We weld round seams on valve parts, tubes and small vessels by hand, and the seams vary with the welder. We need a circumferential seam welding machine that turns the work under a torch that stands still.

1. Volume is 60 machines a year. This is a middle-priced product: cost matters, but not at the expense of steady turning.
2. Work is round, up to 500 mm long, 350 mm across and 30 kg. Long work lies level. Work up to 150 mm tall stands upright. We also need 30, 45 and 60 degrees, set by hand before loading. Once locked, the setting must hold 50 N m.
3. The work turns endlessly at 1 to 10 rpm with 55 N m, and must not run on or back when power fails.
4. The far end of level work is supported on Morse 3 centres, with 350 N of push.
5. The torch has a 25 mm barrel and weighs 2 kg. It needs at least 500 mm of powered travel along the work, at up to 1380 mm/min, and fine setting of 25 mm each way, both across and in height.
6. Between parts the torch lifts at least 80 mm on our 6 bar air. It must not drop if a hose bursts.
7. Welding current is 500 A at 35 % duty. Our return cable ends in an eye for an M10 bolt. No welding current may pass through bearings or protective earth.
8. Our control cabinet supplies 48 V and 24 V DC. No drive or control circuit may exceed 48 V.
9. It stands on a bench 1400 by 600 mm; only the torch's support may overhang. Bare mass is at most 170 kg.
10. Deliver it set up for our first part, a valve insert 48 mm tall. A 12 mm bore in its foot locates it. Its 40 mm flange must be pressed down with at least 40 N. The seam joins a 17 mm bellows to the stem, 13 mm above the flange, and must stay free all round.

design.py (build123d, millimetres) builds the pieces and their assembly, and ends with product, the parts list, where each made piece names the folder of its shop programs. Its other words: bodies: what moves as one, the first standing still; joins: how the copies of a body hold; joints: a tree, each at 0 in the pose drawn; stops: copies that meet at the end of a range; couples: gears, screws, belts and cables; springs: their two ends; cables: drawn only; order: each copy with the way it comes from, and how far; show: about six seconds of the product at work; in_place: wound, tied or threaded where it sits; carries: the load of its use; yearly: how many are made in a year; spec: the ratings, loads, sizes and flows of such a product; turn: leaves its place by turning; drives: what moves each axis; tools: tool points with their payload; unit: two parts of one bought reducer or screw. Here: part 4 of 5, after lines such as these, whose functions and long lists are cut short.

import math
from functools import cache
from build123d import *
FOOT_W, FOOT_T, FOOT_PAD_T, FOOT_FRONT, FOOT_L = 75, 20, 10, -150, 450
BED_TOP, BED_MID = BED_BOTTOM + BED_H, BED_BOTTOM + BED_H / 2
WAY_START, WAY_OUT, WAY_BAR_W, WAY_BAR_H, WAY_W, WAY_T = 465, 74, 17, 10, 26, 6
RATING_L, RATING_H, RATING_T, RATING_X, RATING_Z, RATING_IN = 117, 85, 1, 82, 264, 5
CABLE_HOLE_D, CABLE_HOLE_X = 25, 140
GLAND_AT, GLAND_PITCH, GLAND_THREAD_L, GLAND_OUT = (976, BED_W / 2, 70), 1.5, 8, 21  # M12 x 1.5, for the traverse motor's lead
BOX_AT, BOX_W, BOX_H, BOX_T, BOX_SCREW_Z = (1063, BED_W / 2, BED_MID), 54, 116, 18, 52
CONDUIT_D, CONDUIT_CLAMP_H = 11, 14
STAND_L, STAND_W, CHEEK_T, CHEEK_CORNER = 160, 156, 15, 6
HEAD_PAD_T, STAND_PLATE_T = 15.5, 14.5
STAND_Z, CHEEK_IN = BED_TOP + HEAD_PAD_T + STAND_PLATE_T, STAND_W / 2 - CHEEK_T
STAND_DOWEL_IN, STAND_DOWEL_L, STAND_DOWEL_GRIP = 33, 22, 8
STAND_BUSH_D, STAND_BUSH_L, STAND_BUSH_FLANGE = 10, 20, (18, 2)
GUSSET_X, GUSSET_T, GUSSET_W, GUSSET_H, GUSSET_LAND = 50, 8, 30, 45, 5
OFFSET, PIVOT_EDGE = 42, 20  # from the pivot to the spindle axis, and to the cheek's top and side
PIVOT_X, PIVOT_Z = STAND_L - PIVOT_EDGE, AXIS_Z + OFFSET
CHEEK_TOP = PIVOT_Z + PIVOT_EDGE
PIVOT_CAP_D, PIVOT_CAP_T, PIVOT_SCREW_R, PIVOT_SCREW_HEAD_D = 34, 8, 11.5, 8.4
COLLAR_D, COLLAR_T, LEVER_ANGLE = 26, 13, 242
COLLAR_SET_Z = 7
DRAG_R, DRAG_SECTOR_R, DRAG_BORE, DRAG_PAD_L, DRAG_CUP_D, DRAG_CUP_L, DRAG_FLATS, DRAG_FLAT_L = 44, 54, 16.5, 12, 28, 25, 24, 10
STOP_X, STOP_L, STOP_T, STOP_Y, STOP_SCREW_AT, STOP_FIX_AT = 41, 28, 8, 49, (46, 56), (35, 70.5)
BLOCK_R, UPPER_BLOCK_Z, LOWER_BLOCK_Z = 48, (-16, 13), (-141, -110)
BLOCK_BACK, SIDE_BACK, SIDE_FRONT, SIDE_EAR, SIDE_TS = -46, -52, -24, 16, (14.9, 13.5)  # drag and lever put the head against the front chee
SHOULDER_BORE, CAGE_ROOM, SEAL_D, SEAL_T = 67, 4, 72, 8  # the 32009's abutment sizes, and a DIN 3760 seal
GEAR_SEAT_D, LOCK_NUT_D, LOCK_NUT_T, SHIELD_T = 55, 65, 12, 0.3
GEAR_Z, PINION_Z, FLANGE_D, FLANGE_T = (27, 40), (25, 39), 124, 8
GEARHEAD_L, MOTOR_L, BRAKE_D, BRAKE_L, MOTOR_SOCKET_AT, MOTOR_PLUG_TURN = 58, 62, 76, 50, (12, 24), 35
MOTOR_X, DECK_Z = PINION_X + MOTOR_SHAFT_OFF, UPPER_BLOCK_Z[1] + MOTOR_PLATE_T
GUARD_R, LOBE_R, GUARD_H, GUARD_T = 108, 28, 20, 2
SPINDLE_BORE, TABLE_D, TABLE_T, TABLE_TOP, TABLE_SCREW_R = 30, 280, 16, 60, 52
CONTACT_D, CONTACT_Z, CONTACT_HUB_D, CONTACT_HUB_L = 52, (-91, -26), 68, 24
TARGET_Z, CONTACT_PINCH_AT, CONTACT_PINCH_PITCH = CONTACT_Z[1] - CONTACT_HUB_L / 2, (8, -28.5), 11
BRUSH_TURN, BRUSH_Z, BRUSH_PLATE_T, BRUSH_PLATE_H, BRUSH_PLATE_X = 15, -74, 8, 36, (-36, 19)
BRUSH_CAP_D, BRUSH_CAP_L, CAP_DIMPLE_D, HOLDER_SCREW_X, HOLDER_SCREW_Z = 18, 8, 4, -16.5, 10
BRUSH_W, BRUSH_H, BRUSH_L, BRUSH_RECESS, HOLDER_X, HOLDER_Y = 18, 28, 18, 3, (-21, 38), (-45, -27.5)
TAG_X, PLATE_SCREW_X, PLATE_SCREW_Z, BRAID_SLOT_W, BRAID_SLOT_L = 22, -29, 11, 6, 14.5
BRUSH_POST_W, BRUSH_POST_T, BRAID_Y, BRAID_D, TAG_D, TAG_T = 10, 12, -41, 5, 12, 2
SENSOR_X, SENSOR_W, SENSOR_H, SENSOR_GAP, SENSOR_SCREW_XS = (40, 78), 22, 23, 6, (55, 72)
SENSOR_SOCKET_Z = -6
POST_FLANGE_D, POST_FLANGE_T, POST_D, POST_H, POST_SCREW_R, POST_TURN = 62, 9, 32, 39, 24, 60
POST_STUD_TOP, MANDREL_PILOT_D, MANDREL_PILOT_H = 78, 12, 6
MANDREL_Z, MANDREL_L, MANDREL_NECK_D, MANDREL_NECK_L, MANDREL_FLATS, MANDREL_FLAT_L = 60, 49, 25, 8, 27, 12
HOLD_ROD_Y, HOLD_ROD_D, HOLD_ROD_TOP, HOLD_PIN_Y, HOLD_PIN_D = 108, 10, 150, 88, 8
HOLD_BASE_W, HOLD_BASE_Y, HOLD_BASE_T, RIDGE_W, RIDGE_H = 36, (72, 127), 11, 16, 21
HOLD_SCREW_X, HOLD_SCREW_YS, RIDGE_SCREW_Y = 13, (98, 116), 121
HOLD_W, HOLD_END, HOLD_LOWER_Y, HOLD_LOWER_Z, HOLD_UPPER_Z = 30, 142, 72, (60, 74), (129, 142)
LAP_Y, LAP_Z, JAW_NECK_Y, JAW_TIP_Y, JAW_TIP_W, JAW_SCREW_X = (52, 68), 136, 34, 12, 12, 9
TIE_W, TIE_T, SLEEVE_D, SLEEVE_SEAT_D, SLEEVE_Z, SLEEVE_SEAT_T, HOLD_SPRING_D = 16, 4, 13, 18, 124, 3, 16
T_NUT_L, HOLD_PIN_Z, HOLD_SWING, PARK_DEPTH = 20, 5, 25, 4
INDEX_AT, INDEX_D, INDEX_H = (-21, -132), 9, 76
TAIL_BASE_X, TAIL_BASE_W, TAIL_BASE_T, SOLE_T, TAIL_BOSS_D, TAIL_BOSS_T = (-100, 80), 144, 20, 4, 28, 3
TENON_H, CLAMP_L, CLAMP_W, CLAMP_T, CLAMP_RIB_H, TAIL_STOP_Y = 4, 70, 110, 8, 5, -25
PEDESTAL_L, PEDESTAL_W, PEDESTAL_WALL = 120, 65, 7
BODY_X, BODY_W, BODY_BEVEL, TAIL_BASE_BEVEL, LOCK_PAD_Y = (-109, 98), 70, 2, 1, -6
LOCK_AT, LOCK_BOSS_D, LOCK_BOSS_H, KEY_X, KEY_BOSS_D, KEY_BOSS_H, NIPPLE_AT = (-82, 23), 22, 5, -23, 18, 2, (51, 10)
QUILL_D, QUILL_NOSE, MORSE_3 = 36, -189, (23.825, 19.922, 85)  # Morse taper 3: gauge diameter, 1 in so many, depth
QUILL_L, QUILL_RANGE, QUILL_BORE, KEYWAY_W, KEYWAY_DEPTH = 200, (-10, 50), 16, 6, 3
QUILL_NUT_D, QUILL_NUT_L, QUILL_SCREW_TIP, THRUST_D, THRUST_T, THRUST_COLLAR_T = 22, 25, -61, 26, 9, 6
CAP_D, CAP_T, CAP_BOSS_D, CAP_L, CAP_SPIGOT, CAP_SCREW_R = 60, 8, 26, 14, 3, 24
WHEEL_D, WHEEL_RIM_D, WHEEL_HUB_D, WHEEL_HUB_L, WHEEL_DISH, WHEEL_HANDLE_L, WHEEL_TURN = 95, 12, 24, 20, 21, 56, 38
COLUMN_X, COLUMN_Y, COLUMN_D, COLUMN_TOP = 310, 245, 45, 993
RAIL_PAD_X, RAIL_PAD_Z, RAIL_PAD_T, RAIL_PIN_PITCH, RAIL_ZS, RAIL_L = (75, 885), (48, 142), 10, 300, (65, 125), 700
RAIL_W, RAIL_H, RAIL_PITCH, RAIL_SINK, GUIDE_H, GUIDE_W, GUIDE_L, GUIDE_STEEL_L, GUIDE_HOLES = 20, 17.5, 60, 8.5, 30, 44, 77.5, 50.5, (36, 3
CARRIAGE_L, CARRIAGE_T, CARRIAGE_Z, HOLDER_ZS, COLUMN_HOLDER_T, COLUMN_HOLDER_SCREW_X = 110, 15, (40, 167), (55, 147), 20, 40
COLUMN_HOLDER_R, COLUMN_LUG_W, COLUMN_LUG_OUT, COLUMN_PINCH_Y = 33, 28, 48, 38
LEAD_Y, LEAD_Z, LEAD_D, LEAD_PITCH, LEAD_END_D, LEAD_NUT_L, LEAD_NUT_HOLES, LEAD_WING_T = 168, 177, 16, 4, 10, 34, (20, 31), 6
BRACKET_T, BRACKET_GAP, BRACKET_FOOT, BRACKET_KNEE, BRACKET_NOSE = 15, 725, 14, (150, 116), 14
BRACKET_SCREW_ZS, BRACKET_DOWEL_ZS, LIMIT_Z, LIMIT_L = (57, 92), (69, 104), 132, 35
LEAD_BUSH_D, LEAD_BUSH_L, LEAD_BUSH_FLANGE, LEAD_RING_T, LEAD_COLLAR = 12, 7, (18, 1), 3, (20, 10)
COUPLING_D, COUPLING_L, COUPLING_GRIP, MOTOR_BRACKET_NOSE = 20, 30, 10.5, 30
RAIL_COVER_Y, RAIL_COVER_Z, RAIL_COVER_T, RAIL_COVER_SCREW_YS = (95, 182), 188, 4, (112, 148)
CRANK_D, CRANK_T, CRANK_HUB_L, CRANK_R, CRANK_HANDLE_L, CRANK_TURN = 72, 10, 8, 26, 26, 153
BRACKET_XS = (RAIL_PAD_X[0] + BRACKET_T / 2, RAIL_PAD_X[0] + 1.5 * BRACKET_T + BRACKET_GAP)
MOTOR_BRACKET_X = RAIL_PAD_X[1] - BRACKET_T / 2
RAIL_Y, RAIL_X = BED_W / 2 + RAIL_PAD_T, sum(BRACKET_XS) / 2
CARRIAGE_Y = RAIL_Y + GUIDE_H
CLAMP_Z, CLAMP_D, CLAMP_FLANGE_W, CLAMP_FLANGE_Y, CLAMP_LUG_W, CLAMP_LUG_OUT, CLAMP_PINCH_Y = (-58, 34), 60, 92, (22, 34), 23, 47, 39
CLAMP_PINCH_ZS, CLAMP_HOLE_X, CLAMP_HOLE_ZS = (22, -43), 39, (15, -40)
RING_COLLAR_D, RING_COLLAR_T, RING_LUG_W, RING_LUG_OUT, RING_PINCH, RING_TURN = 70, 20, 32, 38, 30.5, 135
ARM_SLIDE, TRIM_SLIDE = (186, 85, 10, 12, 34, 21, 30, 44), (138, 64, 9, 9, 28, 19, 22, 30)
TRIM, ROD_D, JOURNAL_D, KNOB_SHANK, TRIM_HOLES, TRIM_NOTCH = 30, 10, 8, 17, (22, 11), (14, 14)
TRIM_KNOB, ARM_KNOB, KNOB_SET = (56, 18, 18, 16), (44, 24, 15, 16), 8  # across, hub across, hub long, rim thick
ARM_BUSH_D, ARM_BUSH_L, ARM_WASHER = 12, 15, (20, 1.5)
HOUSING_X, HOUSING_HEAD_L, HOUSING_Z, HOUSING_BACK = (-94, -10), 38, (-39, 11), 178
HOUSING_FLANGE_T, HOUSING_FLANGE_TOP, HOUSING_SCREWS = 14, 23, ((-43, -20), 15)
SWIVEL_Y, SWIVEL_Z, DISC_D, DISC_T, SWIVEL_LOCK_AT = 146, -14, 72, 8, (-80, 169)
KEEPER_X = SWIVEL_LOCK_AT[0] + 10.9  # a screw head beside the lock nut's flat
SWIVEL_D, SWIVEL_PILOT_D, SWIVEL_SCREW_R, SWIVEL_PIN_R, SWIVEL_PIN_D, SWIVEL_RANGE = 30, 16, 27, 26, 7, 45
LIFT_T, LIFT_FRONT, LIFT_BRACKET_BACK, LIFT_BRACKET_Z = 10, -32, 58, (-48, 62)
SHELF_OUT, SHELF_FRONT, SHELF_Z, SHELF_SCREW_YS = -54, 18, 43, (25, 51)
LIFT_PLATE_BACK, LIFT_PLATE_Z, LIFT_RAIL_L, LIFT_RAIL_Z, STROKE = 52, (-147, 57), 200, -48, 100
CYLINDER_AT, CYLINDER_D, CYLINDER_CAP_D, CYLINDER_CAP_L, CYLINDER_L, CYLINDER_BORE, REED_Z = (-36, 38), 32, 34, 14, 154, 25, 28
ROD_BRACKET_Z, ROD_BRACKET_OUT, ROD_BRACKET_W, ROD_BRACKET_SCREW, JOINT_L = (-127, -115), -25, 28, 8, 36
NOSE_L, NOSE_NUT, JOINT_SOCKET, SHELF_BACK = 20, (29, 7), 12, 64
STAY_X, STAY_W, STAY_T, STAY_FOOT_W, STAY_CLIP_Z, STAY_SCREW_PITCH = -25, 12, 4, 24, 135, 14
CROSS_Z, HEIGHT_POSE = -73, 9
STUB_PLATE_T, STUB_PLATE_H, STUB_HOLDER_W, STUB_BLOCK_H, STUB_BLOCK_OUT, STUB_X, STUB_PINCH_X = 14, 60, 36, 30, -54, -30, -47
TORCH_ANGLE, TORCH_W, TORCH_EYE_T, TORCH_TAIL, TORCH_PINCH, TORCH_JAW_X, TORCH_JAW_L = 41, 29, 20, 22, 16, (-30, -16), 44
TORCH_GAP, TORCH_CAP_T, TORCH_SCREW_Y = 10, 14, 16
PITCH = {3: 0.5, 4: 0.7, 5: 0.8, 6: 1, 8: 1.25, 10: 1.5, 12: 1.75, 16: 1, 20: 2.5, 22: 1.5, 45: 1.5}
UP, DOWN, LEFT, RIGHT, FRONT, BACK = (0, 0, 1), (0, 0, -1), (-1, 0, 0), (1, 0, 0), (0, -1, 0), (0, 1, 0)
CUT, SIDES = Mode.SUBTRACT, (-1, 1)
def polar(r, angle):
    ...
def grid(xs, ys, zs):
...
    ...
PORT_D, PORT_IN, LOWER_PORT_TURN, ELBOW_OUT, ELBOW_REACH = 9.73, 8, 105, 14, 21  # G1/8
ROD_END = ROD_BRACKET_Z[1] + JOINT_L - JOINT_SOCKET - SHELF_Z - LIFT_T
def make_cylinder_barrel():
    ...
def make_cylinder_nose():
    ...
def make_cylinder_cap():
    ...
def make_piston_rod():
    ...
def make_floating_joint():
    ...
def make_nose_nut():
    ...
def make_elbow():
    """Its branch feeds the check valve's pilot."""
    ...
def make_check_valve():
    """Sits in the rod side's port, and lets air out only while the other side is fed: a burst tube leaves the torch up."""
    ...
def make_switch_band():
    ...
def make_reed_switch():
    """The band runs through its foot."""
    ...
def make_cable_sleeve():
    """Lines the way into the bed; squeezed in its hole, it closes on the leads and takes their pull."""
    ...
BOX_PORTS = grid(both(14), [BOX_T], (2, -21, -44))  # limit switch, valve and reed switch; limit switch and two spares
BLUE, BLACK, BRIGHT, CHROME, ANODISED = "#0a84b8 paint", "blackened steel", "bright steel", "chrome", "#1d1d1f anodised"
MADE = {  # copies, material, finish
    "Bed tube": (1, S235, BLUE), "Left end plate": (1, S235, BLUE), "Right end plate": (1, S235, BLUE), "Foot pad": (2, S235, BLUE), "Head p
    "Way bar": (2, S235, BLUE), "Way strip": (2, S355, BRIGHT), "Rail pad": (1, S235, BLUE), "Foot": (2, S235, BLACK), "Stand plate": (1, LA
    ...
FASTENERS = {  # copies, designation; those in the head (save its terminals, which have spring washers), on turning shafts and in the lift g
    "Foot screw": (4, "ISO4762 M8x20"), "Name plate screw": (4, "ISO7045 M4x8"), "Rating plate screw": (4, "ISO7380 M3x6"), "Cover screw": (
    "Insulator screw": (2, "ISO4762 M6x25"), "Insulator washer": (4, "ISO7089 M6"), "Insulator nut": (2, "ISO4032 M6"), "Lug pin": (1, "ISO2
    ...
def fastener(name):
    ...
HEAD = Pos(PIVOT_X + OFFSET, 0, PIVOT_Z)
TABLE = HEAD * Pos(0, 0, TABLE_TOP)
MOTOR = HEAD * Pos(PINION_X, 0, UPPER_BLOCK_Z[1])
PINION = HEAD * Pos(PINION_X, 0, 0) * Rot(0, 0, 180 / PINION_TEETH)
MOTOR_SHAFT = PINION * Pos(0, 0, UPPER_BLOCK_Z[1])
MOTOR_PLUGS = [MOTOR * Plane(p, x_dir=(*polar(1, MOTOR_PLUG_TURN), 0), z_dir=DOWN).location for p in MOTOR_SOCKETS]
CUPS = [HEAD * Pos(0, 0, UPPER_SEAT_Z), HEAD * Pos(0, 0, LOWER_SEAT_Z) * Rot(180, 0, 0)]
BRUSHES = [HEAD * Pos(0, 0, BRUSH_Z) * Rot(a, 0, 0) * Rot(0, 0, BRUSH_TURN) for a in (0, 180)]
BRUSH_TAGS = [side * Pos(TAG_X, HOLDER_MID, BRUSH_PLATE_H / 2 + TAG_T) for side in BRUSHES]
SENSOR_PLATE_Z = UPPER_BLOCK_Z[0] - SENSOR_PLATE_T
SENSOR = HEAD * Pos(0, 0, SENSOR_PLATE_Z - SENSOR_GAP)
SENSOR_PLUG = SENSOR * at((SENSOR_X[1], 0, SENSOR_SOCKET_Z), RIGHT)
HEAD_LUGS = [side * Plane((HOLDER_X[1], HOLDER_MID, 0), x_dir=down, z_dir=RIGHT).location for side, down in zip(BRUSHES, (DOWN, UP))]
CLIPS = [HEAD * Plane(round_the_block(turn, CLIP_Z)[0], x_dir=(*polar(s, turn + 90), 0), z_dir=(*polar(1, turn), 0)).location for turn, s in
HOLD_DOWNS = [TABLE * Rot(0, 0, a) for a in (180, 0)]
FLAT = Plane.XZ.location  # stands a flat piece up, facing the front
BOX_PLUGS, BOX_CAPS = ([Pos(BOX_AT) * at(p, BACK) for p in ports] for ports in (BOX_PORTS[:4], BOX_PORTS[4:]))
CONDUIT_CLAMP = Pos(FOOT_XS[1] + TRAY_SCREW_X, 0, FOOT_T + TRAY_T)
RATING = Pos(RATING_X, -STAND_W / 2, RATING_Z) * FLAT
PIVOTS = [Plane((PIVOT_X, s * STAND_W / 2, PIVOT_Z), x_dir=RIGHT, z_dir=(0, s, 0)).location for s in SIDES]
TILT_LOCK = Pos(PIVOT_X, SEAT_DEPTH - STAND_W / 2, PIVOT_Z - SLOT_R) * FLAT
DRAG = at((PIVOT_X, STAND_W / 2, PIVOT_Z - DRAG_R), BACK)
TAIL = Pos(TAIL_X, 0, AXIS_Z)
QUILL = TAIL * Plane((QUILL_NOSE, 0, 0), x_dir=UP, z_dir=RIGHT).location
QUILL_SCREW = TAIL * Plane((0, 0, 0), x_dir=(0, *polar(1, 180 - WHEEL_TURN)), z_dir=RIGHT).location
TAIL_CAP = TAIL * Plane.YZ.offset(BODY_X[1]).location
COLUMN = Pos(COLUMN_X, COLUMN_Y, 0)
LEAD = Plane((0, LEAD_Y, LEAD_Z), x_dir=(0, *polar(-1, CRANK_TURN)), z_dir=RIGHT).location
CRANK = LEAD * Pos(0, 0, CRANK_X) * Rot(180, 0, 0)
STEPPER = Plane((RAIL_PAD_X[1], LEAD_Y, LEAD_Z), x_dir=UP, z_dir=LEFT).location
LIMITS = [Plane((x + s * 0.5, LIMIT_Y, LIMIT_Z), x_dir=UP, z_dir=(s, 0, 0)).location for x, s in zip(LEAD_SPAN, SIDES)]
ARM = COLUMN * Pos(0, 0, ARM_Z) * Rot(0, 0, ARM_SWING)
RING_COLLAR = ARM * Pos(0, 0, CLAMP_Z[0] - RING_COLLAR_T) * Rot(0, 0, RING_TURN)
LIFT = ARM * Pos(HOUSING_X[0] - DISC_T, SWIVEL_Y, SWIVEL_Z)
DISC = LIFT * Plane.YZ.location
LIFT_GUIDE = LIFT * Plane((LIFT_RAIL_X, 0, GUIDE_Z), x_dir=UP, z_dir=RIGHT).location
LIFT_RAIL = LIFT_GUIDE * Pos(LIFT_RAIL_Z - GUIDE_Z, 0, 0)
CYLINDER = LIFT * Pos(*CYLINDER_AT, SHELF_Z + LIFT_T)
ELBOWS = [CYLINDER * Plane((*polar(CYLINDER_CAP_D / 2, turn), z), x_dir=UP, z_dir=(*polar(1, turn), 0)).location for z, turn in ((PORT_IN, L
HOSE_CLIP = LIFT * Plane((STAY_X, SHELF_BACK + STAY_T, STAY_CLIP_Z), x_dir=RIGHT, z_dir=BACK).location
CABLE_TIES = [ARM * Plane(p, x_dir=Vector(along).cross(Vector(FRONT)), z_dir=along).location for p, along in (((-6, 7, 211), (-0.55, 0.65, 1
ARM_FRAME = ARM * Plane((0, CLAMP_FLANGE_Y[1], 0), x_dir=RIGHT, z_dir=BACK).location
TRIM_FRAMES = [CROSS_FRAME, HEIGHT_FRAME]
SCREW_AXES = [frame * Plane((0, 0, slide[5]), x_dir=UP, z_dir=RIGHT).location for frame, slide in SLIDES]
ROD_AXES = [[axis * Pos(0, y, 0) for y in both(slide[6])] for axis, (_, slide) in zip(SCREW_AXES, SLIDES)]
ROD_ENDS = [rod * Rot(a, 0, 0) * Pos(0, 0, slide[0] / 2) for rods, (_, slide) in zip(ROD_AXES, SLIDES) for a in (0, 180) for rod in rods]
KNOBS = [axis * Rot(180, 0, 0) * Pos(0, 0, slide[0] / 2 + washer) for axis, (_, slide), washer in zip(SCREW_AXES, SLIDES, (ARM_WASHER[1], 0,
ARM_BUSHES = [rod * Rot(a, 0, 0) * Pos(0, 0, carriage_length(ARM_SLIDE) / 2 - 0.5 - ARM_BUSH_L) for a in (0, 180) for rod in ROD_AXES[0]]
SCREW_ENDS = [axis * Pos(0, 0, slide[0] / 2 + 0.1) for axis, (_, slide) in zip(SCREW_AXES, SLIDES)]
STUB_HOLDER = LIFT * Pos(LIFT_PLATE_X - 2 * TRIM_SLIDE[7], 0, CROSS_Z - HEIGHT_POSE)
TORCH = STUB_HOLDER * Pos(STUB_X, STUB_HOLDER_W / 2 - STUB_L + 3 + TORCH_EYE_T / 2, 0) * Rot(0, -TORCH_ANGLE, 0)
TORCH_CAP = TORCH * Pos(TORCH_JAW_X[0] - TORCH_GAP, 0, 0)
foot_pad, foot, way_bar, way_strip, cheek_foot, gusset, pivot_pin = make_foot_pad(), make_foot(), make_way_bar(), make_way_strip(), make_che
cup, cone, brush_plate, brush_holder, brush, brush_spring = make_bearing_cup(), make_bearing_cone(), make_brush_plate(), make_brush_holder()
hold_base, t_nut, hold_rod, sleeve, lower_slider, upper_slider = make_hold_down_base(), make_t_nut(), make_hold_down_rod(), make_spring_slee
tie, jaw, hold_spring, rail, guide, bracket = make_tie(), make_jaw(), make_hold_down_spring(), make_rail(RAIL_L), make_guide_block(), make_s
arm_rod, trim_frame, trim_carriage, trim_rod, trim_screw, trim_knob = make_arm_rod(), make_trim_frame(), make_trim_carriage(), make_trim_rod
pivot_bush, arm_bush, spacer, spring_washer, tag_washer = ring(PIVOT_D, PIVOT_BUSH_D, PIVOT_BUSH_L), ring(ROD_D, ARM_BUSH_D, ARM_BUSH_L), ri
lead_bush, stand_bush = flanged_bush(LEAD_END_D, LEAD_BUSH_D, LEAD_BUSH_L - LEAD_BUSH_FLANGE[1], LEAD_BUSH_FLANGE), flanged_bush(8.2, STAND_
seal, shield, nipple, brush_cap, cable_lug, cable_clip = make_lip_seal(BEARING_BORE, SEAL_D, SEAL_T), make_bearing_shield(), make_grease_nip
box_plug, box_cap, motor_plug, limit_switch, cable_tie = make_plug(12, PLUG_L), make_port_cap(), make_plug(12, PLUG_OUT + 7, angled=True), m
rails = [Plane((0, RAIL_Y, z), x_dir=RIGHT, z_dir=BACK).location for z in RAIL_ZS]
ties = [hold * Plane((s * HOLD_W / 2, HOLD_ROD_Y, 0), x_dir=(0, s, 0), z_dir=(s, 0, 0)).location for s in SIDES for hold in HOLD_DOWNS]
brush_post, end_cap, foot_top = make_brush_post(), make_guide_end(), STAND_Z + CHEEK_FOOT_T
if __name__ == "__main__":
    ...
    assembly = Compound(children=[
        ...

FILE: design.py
        *[at(p, BACK) * Pos(0, 0, BOX_T) * fastener("Box screw") for p in BOX_SCREWS],  # Box screw
        *[place * box_plug for place in BOX_PLUGS],  # Box plug
        *[place * box_cap for place in BOX_CAPS],  # Box cap
        Pos(0, 0, FOOT_T) * make_hose_tray(),  # Hose tray-1
        *[Pos(p) * fastener("Tray screw") for p in TRAY_SCREWS[:3] + TRAY_SCREWS[5:]],  # Tray screw
        CONDUIT_CLAMP * make_conduit_clamp(),  # Conduit clamp-1
        *[Pos(p) * Pos(0, 0, CONDUIT_CLAMP_H) * fastener("Conduit clamp screw") for p in TRAY_SCREWS[3:5]],  # Conduit clamp screw
        *[Pos(p) * fastener("Tail stop") for p in TAIL_STOPS],  # Tail stop

        Pos(0, 0, STAND_Z - STAND_PLATE_T) * make_stand_plate(),  # Stand plate-1
        Pos(CABLE_HOLE_X, 0, STAND_Z) * make_cable_sleeve(),  # Cable sleeve-1
        Pos(PIVOT_X, -CHEEK_IN, PIVOT_Z) * FLAT * make_front_cheek(),  # Front cheek-1
        Pos(PIVOT_X, STAND_W / 2, PIVOT_Z) * FLAT * make_rear_cheek(),  # Rear cheek-1
        *[Pos(0, y, STAND_Z) * cheek_foot for y in both(STAND_Y)],  # Cheek foot
        *[Plane((GUSSET_X + s * GUSSET_T / 2, s * CHEEK_IN, foot_top), x_dir=(0, -s, 0), z_dir=(-s, 0, 0)).location * gusset for s in SIDES],  # Gusset
        *[Pos(p) * fastener("Stand dowel") for p in grid(STAND_DOWEL_XS, both(STAND_Y), [STAND_Z - STAND_DOWEL_GRIP]) + level(PAD_DOWELS, BED_TOP + HEAD_PAD_T + STAND_DOWEL_GRIP - STAND_DOWEL_L)],  # Stand dowel
        *[Pos(p) * stand_bush for p in grid(STAND_BOLT_XS, both(STAND_Y), [foot_top])],  # Stand bush
        *[Pos(p) * fastener("Stand washer") for p in grid(STAND_BOLT_XS, both(STAND_Y), [foot_top + STAND_BUSH_FLANGE[1]])],  # Stand washer
        *[Pos(p) * fastener("Stand bolt") for p in grid(STAND_BOLT_XS, both(STAND_Y), [foot_top + STAND_BUSH_FLANGE[1] + 1.6])],  # Stand bolt
        RATING * make_rating_plate(),  # Rating plate-1
        *[RATING * Pos(p) * fastener("Rating plate screw") for p in level(RATING_SCREWS, RATING_T)],  # Rating plate screw
        *[pivot * pivot_pin for pivot in PIVOTS],  # Pivot pin
        *[pivot * Pos(p) * fastener("Pivot screw") for pivot in PIVOTS for p in level(PIVOT_SCREWS, PIVOT_CAP_T)],  # Pivot screw
        Pos(0, 0, CHEEK_TOP) * make_stop_block(),  # Stop block-1
        Pos(*STOP_FIX_AT, CHEEK_TOP) * fastener("Stop block screw"),  # Stop block screw-1
        Pos(*STOP_SCREW_AT, CHEEK_TOP) * fastener("Stop nut"),  # Stop nut-1
        Pos(*STOP_SCREW_AT, PIVOT_Z - SIDE_BACK - OFFSET + 20) * fastener("Stop screw"),  # Stop screw-1
        TILT_LOCK * make_lock_collar(),  # Lock collar-1
        TILT_LOCK * at((COLLAR_D / 2, 0, COLLAR_SET_Z), RIGHT) * fastener("Lock collar screw"),  # Lock collar screw-1
        TILT_LOCK * Pos(0, 0, COLLAR_T) * Rot(0, 0, LEVER_ANGLE) * make_tilt_lever(),  # Tilt lever-1
        DRAG * Pos(0, 0, DRAG_FACE) * make_drag_pad(),  # Drag pad-1
        DRAG * Pos(0, 0, DRAG_FACE + DRAG_PAD_L) * make_drag_spring(),  # Drag spring-1
        DRAG * make_drag_cup(),  # Drag cup-1

        HEAD * make_upper_block(),  # Upper block-1
        HEAD * make_lower_block(),  # Lower block-1
        HEAD * Pos(0, -BLOCK_R, 0) * FLAT * make_front_side_plate(),  # Front side plate-1
        HEAD * Pos(0, BLOCK_R + SIDE_TS[1], 0) * FLAT * make_rear_side_plate(),  # Rear side plate-1
        *[HEAD * at((-OFFSET, s * (BLOCK_R + t), 0), (0, -s, 0)) * pivot_bush for s, t in zip(SIDES, SIDE_TS)],  # Pivot bush
        *[HEAD * Rot(0, 0, -s * BRUSH_TURN) * Pos(PLATE_SCREW_X, -s * (HOLDER_Y[0] + BRUSH_POST_T / 2), BRUSH_Z) * brush_post for s in SIDES],  # Brush post
        *[place * cup for place in CUPS],  # Bearing cup
        *[place * cone for place in CUPS],  # Bearing cone
        *[place * shield for place in CUPS],  # Bearing shield
        HEAD * make_motor_plate(),  # Motor plate-1
        *[HEAD * Pos(p) * fastener("Deck dowel") for p in level(DECK_DOWELS, DECK_Z - 20.5)],  # Deck dowel
        CUPS[0] * Pos(0, 0, -CAGE_ROOM - SEAL_T) * seal,  # Upper seal-1
        CUPS[1] * Pos(0, 0, -CAGE_ROOM - SEAL_T) * seal,  # Lower seal-1
        *[HEAD * at(*point) * nipple for point in GREASE_POINTS],  # Head nipple
        MOTOR * make_gearmotor_case(),  # Gearmotor case-1
        MOTOR_PLUGS[0] * motor_plug,  # Motor plug-1
        MOTOR_PLUGS[1] * motor_plug,  # Encoder plug-1
        *[HEAD * at(p, DOWN) * fastener("Motor screw") for p in level(MOTOR_SCREWS, UPPER_BLOCK_Z[1] - GEARHEAD_L)],  # Motor screw
        MOTOR_SHAFT * make_gearmotor_shaft(),  # Gearmotor shaft-1
        MOTOR_SHAFT * make_key(),  # Pinion key-1
        PINION * make_pinion(),  # Pinion-1
        PINION * Pos(0, 0, PINION_FLOOR) * fastener("Pinion washer"),  # Pinion washer-1
        PINION * Pos(0, 0, PINION_FLOOR + 2) * fastener("Pinion screw"),  # Pinion screw-1
        HEAD * Pos(0, 0, DECK_Z) * make_guard_floor(),  # Guard floor-1
        HEAD * Pos(0, 0, DECK_Z) * make_guard_band(),  # Guard band-1
        *[HEAD * Pos(p) * fastener("Nose screw") for p in level(NOSE_SCREWS, DECK_Z + GUARD_T)],  # Nose screw
        *[HEAD * Pos(p) * fastener("Deck screw") for p in level(BACK_SCREWS, DECK_Z + GUARD_T)],  # Deck screw
        HEAD * make_spindle(),  # Spindle-1
        HEAD * make_gear(),  # Gear-1
        HEAD * Pos(*GEAR_DOWEL_AT, GEAR_Z[0] + 0.5) * fastener("Gear dowel"),  # Gear dowel-1
        *[HEAD * Pos(p) * fastener("Gear screw") for p in level(GEAR_SCREWS, TABLE_BACK - 5.2)],  # Gear screw
        HEAD * Pos(0, 0, CONE_BOTTOM - SHIELD_T - LOCK_NUT_T) * make_lock_nut(),  # Lock nut-1
        HEAD * make_contact_ring(),  # Contact ring-1
        *[HEAD * at((*CONTACT_PINCH_AT, z), RIGHT) * fastener("Ring screw") for z in CONTACT_PINCH_ZS],  # Ring screw
        HEAD * at((0, CONTACT_HUB_D / 2, TARGET_Z), BACK) * fastener("Target screw"),  # Target screw-1
        TABLE * make_faceplate(),  # Faceplate-1
        *[TABLE * Pos(p) * fastener("Table screw") for p in level(TABLE_SCREWS, -8.2)],  # Table screw
        *[side * brush_plate for side in BRUSHES],  # Brush plate
        *[side * brush_holder for side in BRUSHES],  # Brush holder
        *[side * brush for side in BRUSHES],  # Brush
        *[side * at((0, BRUSH_BACK + BRUSH_RECESS, 0), FRONT) * brush_spring for side in BRUSHES],  # Brush spring
        *[side * at((0, BRUSH_FACE, 0), FRONT) * brush_cap for side in BRUSHES],  # Brush cap
        *[side * at((HOLDER_SCREW_X, BRUSH_FACE, z), FRONT) * fastener("Holder screw") for side in BRUSHES for z in both(HOLDER_SCREW_Z)],  # Holder screw
        *[side * at((PLATE_SCREW_X, BRUSH_FACE, z), FRONT) * fastener("Brush plate screw") for side in BRUSHES for z in both(PLATE_SCREW_Z)],  # Brush plate screw
        *[place * cable_lug for place in HEAD_LUGS],  # Head cable lug
        *[place * Pos(0, 0, TERMINAL_T) * spring_washer for place in HEAD_LUGS],  # Terminal washer
        *[place * Pos(0, 0, TERMINAL_T + 2) * fastener("Terminal screw") for place in HEAD_LUGS],  # Terminal screw
        *[place * tag_washer for place in BRUSH_TAGS],  # Tag washer
        *[place * Pos(0, 0, 1.6) * fastener("Tag screw") for place in BRUSH_TAGS],  # Tag screw
        *[place * cable_clip for place in CLIPS],  # Cable clip
        *[place * Pos(0, 0, CLIP_FOOT_T) * fastener("Clip screw") for place in CLIPS],  # Clip screw
        HEAD * Pos(0, 0, SENSOR_PLATE_Z) * make_sensor_plate(),  # Sensor plate-1
        SENSOR * make_turn_sensor(),  # Turn sensor-1
        SENSOR_PLUG * make_plug(8, PLUG_L - 12),  # Sensor plug-1
        *[SENSOR * Pos(x, 0, 0) * spacer for x in SENSOR_SCREW_XS],  # Sensor spacer
        *[HEAD * Pos(x, 0, UPPER_BLOCK_Z[0]) * fastener("Sensor washer") for x in SENSOR_SCREW_XS],  # Sensor washer
        *[HEAD * Pos(x, 0, UPPER_BLOCK_Z[0] + 0.8) * fastener("Sensor screw") for x in SENSOR_SCREW_XS],  # Sensor screw

        TABLE * make_centre_post(),  # Centre post-1
        *[TABLE * Pos(p) * fastener("Post screw") for p in level(POST_SCREWS, POST_FLANGE_T)],  # Post screw
        TABLE * Pos(0, 0, MANDREL_Z - 10) * Rot(0, 0, 35) * fastener("Mandrel nut"),  # Mandrel nut-1

        TABLE * Pos(0, 0, MANDREL_Z) * Rot(0, 0, 25) * make_mandrel(),  # Mandrel-1
        TABLE * Pos(0, 0, MANDREL_Z + MANDREL_L) * make_workpiece(),  # Workpiece-1
        TABLE * Pos(*INDEX_AT, 0) * make_index_post(),  # Index post-1
        *[hold * hold_base for hold in HOLD_DOWNS],  # Hold down base
        *[hold * Pos(0, RIDGE_SCREW_Y, 0) * t_nut for hold in HOLD_DOWNS],  # T nut
        *[hold * Pos(0, RIDGE_SCREW_Y, RIDGE_H) * fastener("T nut screw") for hold in HOLD_DOWNS],  # T nut screw
        *[hold * Pos(p) * fastener("Hold down screw") for hold in HOLD_DOWNS for p in grid(both(HOLD_SCREW_X), HOLD_SCREW_YS, [HOLD_BASE_T])],  # Hold down screw
        *[hold * Pos(0, HOLD_ROD_Y, 0) * hold_rod for hold in HOLD_DOWNS],  # Hold down rod
        *[hold * Pos(0, HOLD_PIN_Y, HOLD_PIN_Z) * fastener("Guide pin") for hold in HOLD_DOWNS],  # Guide pin
        *[hold * Pos(0, HOLD_ROD_Y, HOLD_LOWER_Z[1]) * hold_spring for hold in HOLD_DOWNS],  # Hold down spring
        *[hold * Pos(0, HOLD_ROD_Y, SLEEVE_Z) * sleeve for hold in HOLD_DOWNS],  # Spring sleeve
        *[hold * Pos(0, HOLD_ROD_Y, HOLD_ROD_TOP) * fastener("Sleeve washer") for hold in HOLD_DOWNS],  # Sleeve washer
        *[hold * Pos(0, HOLD_ROD_Y, HOLD_ROD_TOP + 1) * fastener("Sleeve screw") for hold in HOLD_DOWNS],  # Sleeve screw
        *[hold * lower_slider for hold in HOLD_DOWNS],  # Lower slider
        *[hold * upper_slider for hold in HOLD_DOWNS],  # Upper slider
        *[hold * jaw for hold in HOLD_DOWNS],  # Jaw
        *[hold * Pos(x, sum(LAP_Y) / 2, HOLD_UPPER_Z[1]) * fastener("Jaw screw") for hold in HOLD_DOWNS for x in both(JAW_SCREW_X)],  # Jaw screw
        *[place * tie for place in ties],  # Tie
        *[place * Pos(0, sum(z) / 2, TIE_T) * fastener("Tie screw") for place in ties for z in (HOLD_LOWER_Z, HOLD_UPPER_Z)],  # Tie screw

        TAIL * make_tail_base(),  # Tail base-1
        TAIL * make_tail_sole(),  # Tail sole-1
        *[TAIL * Pos(p) * fastener("Sole dowel") for p in level(SOLE_DOWELS, TENON_Z + 1)],  # Sole dowel
        *[TAIL * at(p, DOWN) * fastener("Sole screw") for p in level(SOLE_SCREWS, TENON_Z + 5)],  # Sole screw
        TAIL * Pos(0, PEDESTAL_W / 2, TAIL_BASE_TOP) * Rot(0, 0, 180) * make_pedestal(),  # Pedestal-1
        TAIL * make_tail_body(),  # Tail body-1
        TAIL * Pos(0, 0, TAIL_BASE_TOP) * make_clamp_boss(),  # Clamp boss-1
        TAIL * Pos(0, 0, SOLE_Z - WAY_T - CLAMP_T) * make_clamp_plate(),  # Clamp plate-1
        TAIL * Pos(0, 0, TAIL_BASE_TOP + TAIL_BOSS_T) * fastener("Tail washer"),  # Tail washer-1
        TAIL * Pos(0, 0, TAIL_BASE_TOP + TAIL_BOSS_T + 2) * fastener("Tail clamp bolt"),  # Tail clamp bolt-1
        QUILL * make_quill(),  # Quill-1
        QUILL * Pos(0, 0, QUILL_L - QUILL_NUT_L) * make_quill_nut(),  # Quill nut-1
        TAIL * Pos(KEY_X, 0, QUILL_D / 2 - KEYWAY_DEPTH + 20.3) * fastener("Quill key"),  # Quill key-1
        QUILL_SCREW * make_quill_screw(),  # Quill screw-1
        QUILL_SCREW * Pos(0, 0, THRUST_X) * ring(12, THRUST_D - 0.2, THRUST_T - 3),  # Thrust bearing shaft washer-1
        QUILL_SCREW * Pos(0, 0, THRUST_X + THRUST_T - 3) * ring(13, THRUST_D, 3),  # Thrust bearing housing washer-1
        TAIL_CAP * make_tail_cap(),  # Tail cap-1
        *[TAIL_CAP * Pos(p) * fastener("Tail cap screw") for p in level(CAP_SCREWS, CAP_T)],  # Tail cap screw
        QUILL_SCREW * Pos(0, 0, WHEEL_X) * make_handwheel(),  # Handwheel-1
        QUILL_SCREW * at((11, 0, WHEEL_X + KNOB_SET), RIGHT) * fastener("Wheel set screw"),  # Wheel set screw-1
        TAIL * Pos(*LOCK_AT, 0) * make_lock_plug(),  # Lock plug-1
        TAIL * Pos(*LOCK_AT, PLUG_TOP) * Rot(0, 0, -25) * make_bent_lever(QUILL_LOCK_STUD, 15, 24),  # Quill lock lever-1
        TAIL * Pos(*NIPPLE_AT, BODY_W / 2) * nipple,  # Grease nipple-1

        *[at(p, BACK) * Pos(0, 0, -8.5) * fastener("Rail pin") for p in RAIL_PINS],  # Rail pin
        *[Pos(RAIL_X, 0, 0) * place * rail for place in rails],  # Bed rail
        *[at(p, BACK) * Pos(0, 0, RAIL_H - RAIL_SINK) * fastener("Rail screw") for p in RAIL_SCREWS],  # Rail screw
        *[Pos(COLUMN_X, 0, 0) * place * guide for place in rails],  # Bed guide block
        Pos(COLUMN_X, CARRIAGE_Y, 0) * make_carriage_plate(),  # Carriage plate-1
        *[at(p, BACK) * fastener("Carriage screw") for p in grid(both(GUIDE_HOLES[0] / 2, COLUMN_X), [CARRIAGE_Y + CARRIAGE_T - 8], GUIDE_ZS)],  # Carriage screw
        COLUMN * Pos(0, 0, HOLDER_ZS[0]) * make_column_socket(),  # Column socket-1
        COLUMN * Pos(0, 0, HOLDER_ZS[1]) * make_column_holder(),  # Column holder-1
        *[at((x, CARRIAGE_Y + 8.5, z + COLUMN_HOLDER_T / 2), FRONT) * fastener("Column holder screw") for x in both(COLUMN_HOLDER_SCREW_X, COLUMN_X) for z in HOLDER_ZS],  # Column holder screw
        *[COLUMN * at((COLUMN_LUG_W / 2, COLUMN_PINCH_Y + 2, z + COLUMN_HOLDER_T / 2), RIGHT) * fastener("Column pinch screw") for z in HOLDER_ZS],  # Column pinch screw
        COLUMN * Pos(0, 0, COLUMN_Z) * make_column(),  # Column-1
        *[Plane.YZ.offset(x - BRACKET_T / 2).location * bracket for x in BRACKET_XS],  # Screw bracket
        Plane.YZ.offset(MOTOR_BRACKET_X - BRACKET_T / 2).location * make_motor_bracket(),  # Motor bracket-1
        *[at(p, BACK) * fastener("Bracket screw") for p in grid((*BRACKET_XS, MOTOR_BRACKET_X), [RAIL_Y + BRACKET_FOOT], BRACKET_SCREW_ZS)],  # Bracket screw
        *[at(p, BACK) * fastener("Bracket dowel") for p in grid((*BRACKET_XS, MOTOR_BRACKET_X), [RAIL_Y - 8], BRACKET_DOWEL_ZS)],  # Bracket dowel
        *[place * limit_switch for place in LIMITS],  # Limit switch
        *[LEAD * at((0, 0, x), face) * lead_bush for x, face in ((LEAD_SPAN[0], UP), (LEAD_SPAN[1], DOWN), (RAIL_PAD_X[0], DOWN))],  # Lead screw bush
        LEAD * make_lead_screw(),  # Lead screw-1
        LEAD * Pos(0, 0, LEAD_RING_X) * ring(LEAD_END_D, LEAD_BUSH_FLANGE[0], LEAD_RING_T),  # Lead screw ring-1
        LEAD * Pos(0, 0, LEAD_COLLAR_X) * make_lead_collar(),  # Lead collar-1
        LEAD * at((LEAD_COLLAR[0] / 2, 0, LEAD_COLLAR_X + LEAD_COLLAR[1] / 2), RIGHT) * fastener("Lead collar screw"),  # Lead collar screw-1
        LEAD * Pos(0, 0, COUPLING_X) * make_coupling(),  # Coupling-1
        *[LEAD * at((9.5, 0, COUPLING_X + z), RIGHT) * fastener("Coupling screw") for z in COUPLING_SETS],  # Coupling screw
        STEPPER * make_stepper_case(),  # Traverse motor case-1
        LEAD * Pos(0, 0, RAIL_PAD_X[1]) * Rot(180, 0, 0) * make_stepper_shaft(),  # Traverse motor shaft-1
        *[STEPPER * at(p, DOWN) * fastener("Traverse motor screw") for p in level(STEPPER_SCREWS, -5)],  # Traverse motor screw
        Pos(COLUMN_X, LEAD_Y, LEAD_NUT_Z) * make_lead_nut(),  # Lead nut-1
        *[COLUMN * Pos(p) * fastener("Lead nut screw") for p in level(LEAD_NUT_SCREWS, LEAD_NUT_Z + LEAD_WING_T)],  # Lead nut screw
        CRANK * make_traverse_wheel(),  # Traverse wheel-1
        CRANK * at((10, 0, CRANK_HUB_L / 2), RIGHT) * fastener("Wheel set screw"),  # Wheel set screw-2
        Pos(0, 0, RAIL_COVER_Z) * make_rail_cover(),  # Rail cover-1
        *[Pos(p) * fastener("Rail cover screw") for p in grid(BRACKET_XS, RAIL_COVER_SCREW_YS, [RAIL_COVER_Z + RAIL_COVER_T])],  # Rail cover screw

        RING_COLLAR * make_column_collar(),  # Column collar-1
        RING_COLLAR * at((10, RING_PINCH, RING_COLLAR_T / 2), RIGHT) * fastener("Collar screw"),  # Collar screw-1
        ARM * make_column_clamp(),  # Column clamp-1
        *[ARM * at((-CLAMP_LUG_W / 2, -CLAMP_PINCH_Y, z), LEFT) * fastener("Clamp washer") for z in CLAMP_PINCH_ZS],  # Clamp washer
        *[ARM * at((-CLAMP_LUG_W / 2 - 1.6, -CLAMP_PINCH_Y, z), LEFT) * fastener("Clamp screw") for z in CLAMP_PINCH_ZS],  # Clamp screw
        ARM * at((-17, -CLAMP_PINCH_Y, sum(CLAMP_PINCH_ZS) / 2), LEFT) * fastener("Jack screw"),  # Jack screw-1
        ARM_FRAME * make_arm_frame(),  # Arm frame-1
        *[ARM_FRAME * Pos(x, -z, ARM_SLIDE[2] - 6.2) * fastener("Arm frame screw") for x, z in ARM_SCREWS],  # Arm frame screw
        ARM_FRAME * make_arm_carriage(),  # Arm carriage-1
        *[place * arm_bush for place in ARM_BUSHES],  # Arm bush
        *[place * arm_rod for place in ROD_AXES[0]],  # Arm rod
        SCREW_AXES[0] * make_arm_screw(),  # Arm screw-1
        KNOBS[0] * Pos(0, 0, -ARM_WASHER[1]) * ring(ROD_D + 0.1, *ARM_WASHER),  # Arm thrust washer-1
        KNOBS[0] * make_knob(*ARM_KNOB),  # Arm knob-1
        *[place * fastener("Rod washer") for place in ROD_ENDS],  # Rod washer
        *[place * Pos(0, 0, 1) * fastener("Rod screw") for place in ROD_ENDS],  # Rod screw
        *[place * fastener("End washer") for place in SCREW_ENDS],  # End washer
        *[place * Pos(0, 0, 1) * fastener("End screw") for place in SCREW_ENDS],  # End screw
        *[place * at((9, 0, KNOB_SET), RIGHT) * fastener("Knob set screw") for place in KNOBS],  # Knob set screw
        ARM * make_swivel_housing(),  # Swivel housing-1
        *[ARM * at(p, BACK) * fastener("Housing screw") for p in grid(HOUSING_SCREWS[0], [HOUSING_Y + HOUSING_FLANGE_T], both(HOUSING_SCREWS[1]))],  # Housing screw
        ARM * at((HOUSING_X[0], SWIVEL_Y - SWIVEL_PIN_R, SWIVEL_Z), LEFT) * fastener("Swivel stop"),  # Swivel stop-1
        ARM * Pos(*SWIVEL_LOCK_AT, HOUSING_Z[1]) * make_bent_lever(SWIVEL_LOCK_STUD, 4.5, 28),  # Swivel lock lever-1
        ARM * Pos(*SWIVEL_LOCK_AT, HOUSING_Z[0]) * Rot(180, 0, 30) * fastener("Swivel nut"),  # Swivel nut-1
        ARM * at((KEEPER_X, SWIVEL_LOCK_AT[1], HOUSING_Z[0]), DOWN) * fastener("Keeper screw"),  # Keeper screw-1
        DISC * make_swivel_disc(),  # Swivel disc-1
        *[DISC * Pos(p) * fastener("Disc screw") for p in level(SWIVEL_SCREWS, DISC_T)],  # Disc screw
        DISC * Pos(0, 0, SWIVEL_END) * make_swivel_washer(),  # Swivel washer-1
        DISC * Pos(0, 0, SWIVEL_END + 4) * fastener("Swivel screw"),  # Swivel screw-1

        LIFT * make_lift_bracket(),  # Lift bracket-1
        LIFT * make_lift_spacer(),  # Lift spacer-1
        LIFT_GUIDE * make_guide_block(GUIDE_STEEL_L),  # Lift guide block-1
        *[LIFT_GUIDE * Rot(0, 0, a) * end_cap for a in (0, 180)],  # Lift guide end cap
        *[LIFT * at((-5, y, z), RIGHT) * fastener("Lift guide screw") for y, z in LIFT_GUIDE_SCREWS],  # Lift guide screw
        LIFT * make_cylinder_shelf(),  # Cylinder shelf-1
        *[LIFT * at((-5, y, SHELF_Z + LIFT_T / 2), RIGHT) * fastener("Shelf screw") for y in SHELF_SCREW_YS],  # Shelf screw
        CYLINDER * make_cylinder_nose(),  # Cylinder nose-1
        CYLINDER * Pos(0, 0, CYLINDER_CAP_L) * make_cylinder_barrel(),  # Cylinder barrel-1
        CYLINDER * make_cylinder_cap(),  # Cylinder cap-1
        CYLINDER * make_piston_rod(),  # Piston rod-1
        CYLINDER * Pos(0, 0, -LIFT_T - NOSE_NUT[1]) * make_nose_nut(),  # Nose nut-1
        ELBOWS[0] * make_check_valve(),  # Check valve-1
        ELBOWS[1] * make_elbow(),  # Elbow-1
        LIFT * make_hose_stay(),  # Hose stay-1
        *[LIFT * at(p, BACK) * Pos(0, 0, STAY_T) * fastener("Stay screw") for p in STAY_SCREWS],  # Stay screw
        HOSE_CLIP * make_clip(2 * CONDUIT_D),  # Hose clip-1
        HOSE_CLIP * Pos(0, 0, CLIP_FOOT_T) * fastener("Hose clip screw"),  # Hose clip screw-1
        *[place * cable_tie for place in CABLE_TIES],  # Cable tie
        CYLINDER * Pos(0, 0, REED_Z) * Rot(0, 0, -20) * make_reed_switch(),  # Reed switch-1
        CYLINDER * Pos(0, 0, REED_Z) * Rot(0, 0, -20) * make_switch_band(),  # Switch band-1
        LIFT * Pos(*CYLINDER_AT, ROD_BRACKET_Z[1]) * make_floating_joint(),  # Floating joint-1
        LIFT * Pos(*CYLINDER_AT, ROD_BRACKET_Z[1] + JOINT_L) * fastener("Rod nut"),  # Rod nut-1
        LIFT * make_rod_bracket(),  # Rod bracket-1
        *[LIFT * at((LIFT_PLATE_X + 5.2, y, sum(ROD_BRACKET_Z) / 2), LEFT) * fastener("Rod bracket screw") for y in ROD_BRACKET_YS],  # Rod bracket screw
        LIFT_RAIL * make_rail(LIFT_RAIL_L),  # Lift rail-1
        *[LIFT_RAIL * Pos(x, 0, RAIL_H - RAIL_SINK) * fastener("Lift rail screw") for x in rail_holes(LIFT_RAIL_L)],  # Lift rail screw
        LIFT * make_lift_plate(),  # Lift plate-1
        *[frame * trim_frame for frame in TRIM_FRAMES],  # Trim frame
        *[frame * Pos(p) * fastener("Trim frame screw") for frame in TRIM_FRAMES for p in grid(both(TRIM_HOLES[1]), both(TRIM_HOLES[0]), [TRIM_SLIDE[2] - 5.2])],  # Trim frame screw
        *[frame * Pos(x, 0, 0) * trim_carriage for frame, x in zip(TRIM_FRAMES, (0, HEIGHT_POSE))],  # Trim carriage
        *[place * trim_rod for rods in ROD_AXES[1:] for place in rods],  # Trim rod
        *[place * trim_screw for place in SCREW_AXES[1:]],  # Trim screw
        *[place * trim_knob for place in KNOBS[1:]],  # Trim knob
        STUB_HOLDER * make_stub_holder(),  # Stub holder-1
        *[STUB_HOLDER * at(p, LEFT) * fastener("Stub holder screw") for p in grid([-STUB_PLATE_T], both(TRIM_HOLES[1]), both(TRIM_HOLES[0]))],  # Stub holder screw
        STUB_HOLDER * Pos(STUB_PINCH_X, 0, STUB_BLOCK_H / 2) * fastener("Stub pinch washer"),  # Stub pinch washer-1
        STUB_HOLDER * Pos(STUB_PINCH_X, 0, STUB_BLOCK_H / 2 + 1.6) * fastener("Stub pinch screw"),  # Stub pinch screw-1
        STUB_HOLDER * at((STUB_X, STUB_HOLDER_W / 2, 0), FRONT) * make_stub(),  # Stub-1
        TORCH * make_torch_clamp(),  # Torch clamp-1
        TORCH * at((TORCH_PINCH, 0, -TORCH_W / 2), DOWN) * fastener("Torch pinch screw"),  # Torch pinch screw-1
        TORCH_CAP * make_torch_cap(),  # Torch cap-1
        *[TORCH_CAP * at((-TORCH_CAP_T, y, 0), LEFT) * fastener("Torch cap screw") for y in both(TORCH_SCREW_Y)],  # Torch cap screw
    ])


def thread(d, start, end, male=False, pitch=None):
    return {"male": male, "d": d, "pitch": pitch or PITCH[d], "from": list(start), "to": list(end)}


def sunk(d, spots, face, depth, pitch=None):
    return [thread(d, spot, Vector(spot) - Vector(face) * depth, pitch=pitch) for spot in spots]


def unit(name, grams, finish, material="steel", threads=(), copies=1):
    return copies, {"bought": name, "grams": grams, "finish": finish, "material": material, **({"threads": list(threads)} if threads else {})}


GEARMOTOR = "brushless DC gear motor 48 V 120 W, 90 mm frame, helical gearbox 60:1, 50 rpm, 18 N m, 1300 N overhung load, with encoder and 24 V spring-applied brake 0.5 N m"
TRAVERSE_MOTOR = "stepper motor NEMA 23, 56 long, shaft 8, 1.2 N m, 2.8 A, with moulded lead"
BEARING, THRUST = "taper roller bearing 32009, 45 x 75 x 20", "axial ball bearing 12 x 26 x 9, series 511"
BED_GUIDE, LIFT_GUIDE_SET = "profile rail and carriage 20, standard, 700 long, 17.8 kN", "profile rail and carriage 20, standard, 200 long, 17.8 kN"
LEAD_SET, AIR_CYLINDER = "lead screw Tr16x4, ends machined, with bronze block nut", "aluminium mini air cylinder, bore 25, stroke 100, flat rear cap, magnetic piston, 295 N at 6 bar"
VALVE = "pneumatic solenoid valve 5/2, G1/8, 24 V DC 3 W, with 6 mm push-in fittings, non-return in the supply, and throttling silencers"
GUIDE_THREADS = sunk(5, grid(both(GUIDE_HOLES[0] / 2), both(GUIDE_HOLES[1] / 2), [GUIDE_H]), UP, 6)
port_thread = lambda z, turn: sunk(PORT_D, [(*polar(CYLINDER_CAP_D / 2, turn), z)], (*polar(1, turn), 0), 8, 0.907)
stub_threads = lambda d, spots, face: [thread(d, Vector(p) + Vector(face) * PLUG_SEAT, Vector(p) + Vector(face) * STUB_OUT, True, 1) for p in spots]
plug_thread = lambda d: [thread(d, (0, 0, PLUG_SEAT), (0, 0, STUB_OUT + 0.5), pitch=1)]
PORT_STUD, NIPPLE_STUD = [thread(PORT_D, (0, 0, 0), (0, 0, -6), True, 0.907)], [thread(6, (0, 0, 0), (0, 0, -5.5), True)]
SEAL, WELDING_TERMINAL, SPRING_WASHER = "rotary shaft seal 45 x 72 x 8, type A, nbr", "ring terminal 50 mm2, M8, with heat-shrink sleeve", "spring lock washer M8, DIN 127 B, 8.1 x 14.8 x 2"
set_thread = lambda hub_d, bore, z: sunk(4, [(hub_d / 2, 0, z)], RIGHT, (hub_d - bore) / 2)
BOUGHT = {
    "Gearmotor case": unit(GEARMOTOR, 3400, "black paint", "aluminium", stub_threads(12, MOTOR_SOCKETS, DOWN)),
    "Gearmotor shaft": unit(GEARMOTOR, 110, BRIGHT, threads=sunk(6, [(0, 0, SHAFT_END)], UP, 14)),
    "Motor plug": unit("angled plug M12, L-coded, 5 pins, 12 A, moulded on its lead", 18, "black plastic", "PA6", plug_thread(12)),
    "Encoder plug": unit("angled plug M12, A-coded, 8 pins, moulded on its lead", 18, "black plastic", "PA6", plug_thread(12)),
    "Pinion key": unit("parallel key DIN6885 A 6 x 6 x 18", 4.7, BRIGHT),
    "Bearing cup": unit(BEARING, 110, "ground steel", "bearing steel 100Cr6", copies=2),
    "Bearing cone": unit(BEARING, 230, "ground steel", "bearing steel 100Cr6", copies=2),
    "Bearing shield": unit("Nilos ring 32009 X AV", 8, "zinc steel", copies=2),
    "Upper seal": unit(SEAL, 36, "black rubber", "rubber NBR"),
    "Lower seal": unit(SEAL, 36, "black rubber", "rubber NBR"),
    "Head nipple": unit("brass grease nipple M6, 9 across flats", 3, "brass", "brass", NIPPLE_STUD, 2),
    "Lock nut": unit("nylon-insert bearing lock nut M45x1.5, 65 x 12", 150, BLACK, threads=sunk(45, [(0, 0, LOCK_NUT_T)], UP, LOCK_NUT_T)),

    "Pivot bush": unit("wrapped composite bush 14 x 16 x 12", 4, "bronze", "bronze", copies=2),
    "Brush": unit("copper-graphite earthing brush 18 x 28 x 18, 250 A, with braid and tag", 50, "#5a3a2c plastic", "copper graphite", copies=2),
    "Head cable lug": unit(WELDING_TERMINAL, 16, "tin", "copper", copies=2),
    "Terminal washer": unit(SPRING_WASHER, 1.6, "zinc steel", copies=2),
    "Tag washer": unit("spring lock washer M6, DIN 127 B, 6.1 x 11.8 x 1.6", 1, "zinc steel", copies=2),
    "Cable clip": unit("cushioned loop clamp 13, steel with silicone lining, one screw M5", 7.5, "black rubber", copies=3),
    "Bed cable lug": unit(WELDING_TERMINAL, 16, "tin", "copper", copies=2),
    "Lug washer": unit(SPRING_WASHER, 1.6, "zinc steel"),
    "Earth tag": unit("bare ring terminal 1.5 mm2, M5", 1, "tin", "copper"),
    "Earth washer": unit("toothed lock washer DIN6798 A 5.3", 0.3, "zinc steel"),
    "Turn sensor": unit("inductive proximity switch, block, 24 V, 4 mm", 45, "light grey plastic", "PBT-GF30",
                        sunk(4, grid(SENSOR_SCREW_XS, [0], [0]), UP, 10) + stub_threads(8, [(SENSOR_X[1], 0, SENSOR_SOCKET_Z)], RIGHT)),
    "Sensor plug": unit("straight plug M8, keyed, 3 pins, moulded on its lead", 6, "black plastic", "PA6", plug_thread(8)),
    "Sensor spacer": unit("spacer sleeve 4.3 x 8 x 6", 2, "zinc steel", copies=2),
    "Workpiece": unit("sample of the work to be welded, 40 x 48", 120, "stainless steel", "stainless steel 304"),  # the customer's own piece, neither made nor bought
    "Tilt lever": unit("adjustable clamping lever M10 x 40, lever 78 mm", 150, "black paint", threads=[thread(10, (0, 0, 0), (0, 0, -TILT_STUD), True)]),
    "Control socket": unit("circular flange socket, shell 24, 19 crimp pins that snap in from behind, 250 V, 7.5 A", 60, "nickel", "zinc"),
    "Traverse socket": unit("circular flange socket, shell 10, 4 crimp pins that snap in from behind, 250 V, 13 A", 18, "nickel", "zinc"),
    "Cable gland": unit("cable gland M12x1.5 for leads of 3 to 6.5, 15 across flats", 3, "black plastic", "PA6", [thread(12, (0, 0, 0), (0, 0, -GLAND_THREAD_L), True, GLAND_PITCH)]),
    "Lift valve": unit(VALVE, 135, "aluminium", "aluminium"),
    "Lift valve coil": unit(VALVE, 55, "black plastic", "PA6"),
    "Cable sleeve": unit("flanged rubber cable sleeve for a 25 hole, bore 13.5, 37 long, slit", 16, "black rubber", "silicone"),
    "Stand bush": unit("flanged insulating bush for M8, 10 x 20, glass-epoxy", 2, "#8a8f4a plastic", "glass-epoxy", copies=4),
    "Junction box": unit("distribution box 54 x 116, six M12 sockets with a common supply and two signals each, wired to a 19-pin M23 socket, 60 V, 4 A", 220, "black plastic", "PA6", stub_threads(12, BOX_PORTS, BACK)),
    "Box plug": unit("straight plug M12, keyed, 5 pins, 4 A, moulded on its lead", 16, "black plastic", "PA6", plug_thread(12), len(BOX_PLUGS)),
    "Box cap": unit("sealing cap for a socket M12", 2, "black plastic", "PA6", plug_thread(12), len(BOX_CAPS)),
    "Conduit clamp": unit("saddle clamp for three conduits of 11, two screws M5", 8, "black plastic", "PA6"),
    "Thrust bearing shaft washer": unit(THRUST, 14, "ground steel", "bearing steel 100Cr6"),
    "Thrust bearing housing washer": unit(THRUST, 8, "ground steel", "bearing steel 100Cr6"),
    "Handwheel": unit("spoked handwheel 95 with handle, bore 12", 400, CHROME, "cast iron", set_thread(WHEEL_HUB_D, 12, KNOB_SET)),
    "Quill lock lever": unit("bent clamping lever M8 x 70", 80, CHROME, threads=[thread(8, (0, 0, -30), (0, 0, -QUILL_LOCK_STUD), True)]),
    "Swivel lock lever": unit("bent clamping lever M8 x 60", 68, CHROME, threads=[thread(8, (0, 0, -20), (0, 0, -SWIVEL_LOCK_STUD), True)]),
    "Grease nipple": unit("brass grease nipple M6, 9 across flats", 3, "brass", "brass", NIPPLE_STUD),
    "Bed rail": unit(BED_GUIDE, 1550, "ground steel", "bearing steel", copies=2),
    "Bed guide block": unit(BED_GUIDE, 300, "ground steel", "bearing steel", GUIDE_THREADS, 2),
    "Lead screw": unit(LEAD_SET, 930, BRIGHT),
    "Lead nut": unit(LEAD_SET, 100, "bronze", "bronze"),
    "Lead screw bush": unit("flanged composite bush 10 x 12 x 7, flange 18", 3, "bronze", "bronze", copies=3),
    "Lead screw ring": unit("hardened spacer ring 10 x 18 x 3", 4, "ground steel"),
    "Lead collar": unit("set collar DIN705 A 10, 20 x 10", 18, BLACK, threads=sunk(5, [(LEAD_COLLAR[0] / 2, 0, LEAD_COLLAR[1] / 2)], RIGHT, (LEAD_COLLAR[0] - LEAD_END_D) / 2)),
    "Coupling": unit("Oldham coupling 20 x 30, bores 8, 1.2 N m", 19, "aluminium", "aluminium", sunk(4, grid([COUPLING_D / 2], [0], COUPLING_SETS), RIGHT, 6)),
    "Traverse motor case": unit(TRAVERSE_MOTOR, 680, "black paint"),
    "Traverse motor shaft": unit(TRAVERSE_MOTOR, 20, BRIGHT),
    "Limit switch": unit("inductive proximity switch M12x1, 24 V, 4 mm, with lock nut and moulded lead", 25, "nickel", "brass", [thread(12, (0, 0, 0), (0, 0, BRACKET_T - 0.5), True, 1)], 2),
    "Traverse wheel": unit("disc handwheel 72 with handle, bore 10", 85, "black plastic", "bakelite", set_thread(WHEEL_HUB_D, LEAD_END_D, CRANK_HUB_L / 2)),
    "Arm bush": unit("wrapped composite bush 10 x 12 x 15", 4, "bronze", "bronze", copies=4),
    "Arm thrust washer": unit("composite thrust washer 10 x 20 x 1.5", 2.7, "bronze", "bronze"),
    "Arm knob": unit("lobed knob 44, steel bush, bore 10", 40, "black plastic", "bakelite", set_thread(ARM_KNOB[1], ROD_D, KNOB_SET)),
    "Trim knob": unit("lobed knob 56, steel bush, bore 10", 55, "black plastic", "bakelite", set_thread(TRIM_KNOB[1], ROD_D, KNOB_SET), 2),
    "Lift rail": unit(LIFT_GUIDE_SET, 440, "ground steel", "bearing steel"),
    "Lift guide block": unit(LIFT_GUIDE_SET, 270, BLACK, "bearing steel", GUIDE_THREADS),
    "Lift guide end cap": unit(LIFT_GUIDE_SET, 15, "#0c7a4a plastic", "acetal (POM)", copies=2),
    "Cylinder nose": unit(AIR_CYLINDER, 35, "#2a3442 paint", "aluminium", [thread(22, (0, 0, 0), (0, 0, -NOSE_L), True), *port_thread(PORT_IN, LOWER_PORT_TURN)]),
    "Cylinder barrel": unit(AIR_CYLINDER, 105, "aluminium", "aluminium"),
    "Cylinder cap": unit(AIR_CYLINDER, 35, "#2a3442 paint", "aluminium", port_thread(CYLINDER_L - PORT_IN, 90)),
    "Piston rod": unit(AIR_CYLINDER, 125, CHROME, threads=[thread(10, (0, 0, ROD_END), (0, 0, ROD_END + 22), True, 1.25)]),
    "Floating joint": unit("floating rod joint M10x1.25, stud M8 with lock nut", 60, "nickel", threads=[thread(8, (0, 0, 0), (0, 0, -10), True), *sunk(10, [(0, 0, JOINT_L)], UP, JOINT_SOCKET + 2, 1.25)]),
    "Nose nut": unit("cylinder nose nut M22x1.5, 29 across flats", 19, BLACK, threads=sunk(22, [(0, 0, NOSE_NUT[1])], UP, NOSE_NUT[1])),
    "Elbow": unit("push-in branch elbow G1/8, 6 mm tube and 4 mm branch, swivelling, 10 bar", 15, "#1e50c8 plastic", "brass", PORT_STUD),
    "Check valve": unit("pilot-operated non-return fitting G1/8, 6 mm tube, 4 mm pilot, swivelling, 10 bar", 22, "#1e50c8 plastic", "brass", PORT_STUD),
    "Hose clip": unit("cushioned loop clamp 22, steel with silicone lining, one screw M5", 11, "black rubber"),
    "Cable tie": unit("cable tie 3.6 x 140, nylon, 180 N", 0.7, "black plastic", "PA6", copies=2),
    "Reed switch": unit("reed switch 24 V, for a band clip", 3, "black plastic", "PBT-GF30"),
    "Switch band": unit("band clip 32 x 8", 3.5, "stainless steel", "stainless steel 304"),
}
COPIES = {name: row[0] for table in (MADE, FASTENERS, BOUGHT) for name, row in table.items()}
PIECES = {name: {"folder": name.lower().replace(" ", "_"), "material": material, "finish": finish} for name, (_, material, finish) in MADE.items()}
PIECES |= {name: {"bought": designation} for name, (_, designation) in FASTENERS.items()} | {name: entry for name, (_, entry) in BOUGHT.items()}
for name, (_, designation) in FASTENERS.items():
    if "large washer" in designation:
        PIECES[name] |= {"material": "steel", "finish": "zinc steel", "grams": 5 if "extra" in designation else 1}
    elif designation.startswith("ISO4762"):
        PIECES[name]["finish"] = BLACK
for name in ("Name plate screw", "Rating plate screw", "Cover screw", "Pivot screw", "Earth stud"):
    PIECES[name]["finish"] = "zinc steel"
PIECES["Workpiece"]["prop"] = PIECES["Switch band"]["flexible"] = PIECES["Cable tie"]["flexible"] = True
PIECES["Pivot screw"] |= {"material": "steel", "grams": 1.6, "threads": [thread(4, (0, 0, -2.2), (0, 0, -16), True)]}
PIECES["Quill key"] |= {"material": "steel", "finish": BLACK, "grams": 6, "threads": [thread(8, (0, 0, 0), (0, 0, -16), True)]}
PIECES["Spindle"]["threads"] = [thread(45, (0, 0, SPINDLE_END), (0, 0, SPINDLE_THREAD_END), True)]
PIECES["Drag cup"]["threads"] = [thread(22, *[(0, 0, z) for z in DRAG_THREAD_Z], True)]
PIECES["Rear cheek"]["threads"] = sunk(22, [(0, -DRAG_R, 0)], DOWN, CHEEK_T)
PIECES["Brush cap"]["threads"] = [thread(16, *[(0, 0, z) for z in CAP_THREAD_Z], True)]
PIECES["Brush plate"]["threads"] = sunk(16, [(0, BRUSH_FACE, 0)], FRONT, BRUSH_PLATE_T)
PIECES["Centre post"]["threads"] = [thread(20, (0, 0, POST_H + 5), (0, 0, POST_STUD_TOP), True)]
PIECES["Mandrel"]["threads"] = sunk(20, [(0, 0, 0)], DOWN, 25)
PIECES["Index post"]["threads"] = [thread(6, (0, 0, -2), (0, 0, -10), True)]
PIECES["Faceplate"]["threads"] = sunk(6, [(*INDEX_AT, 0)], UP, TABLE_T)
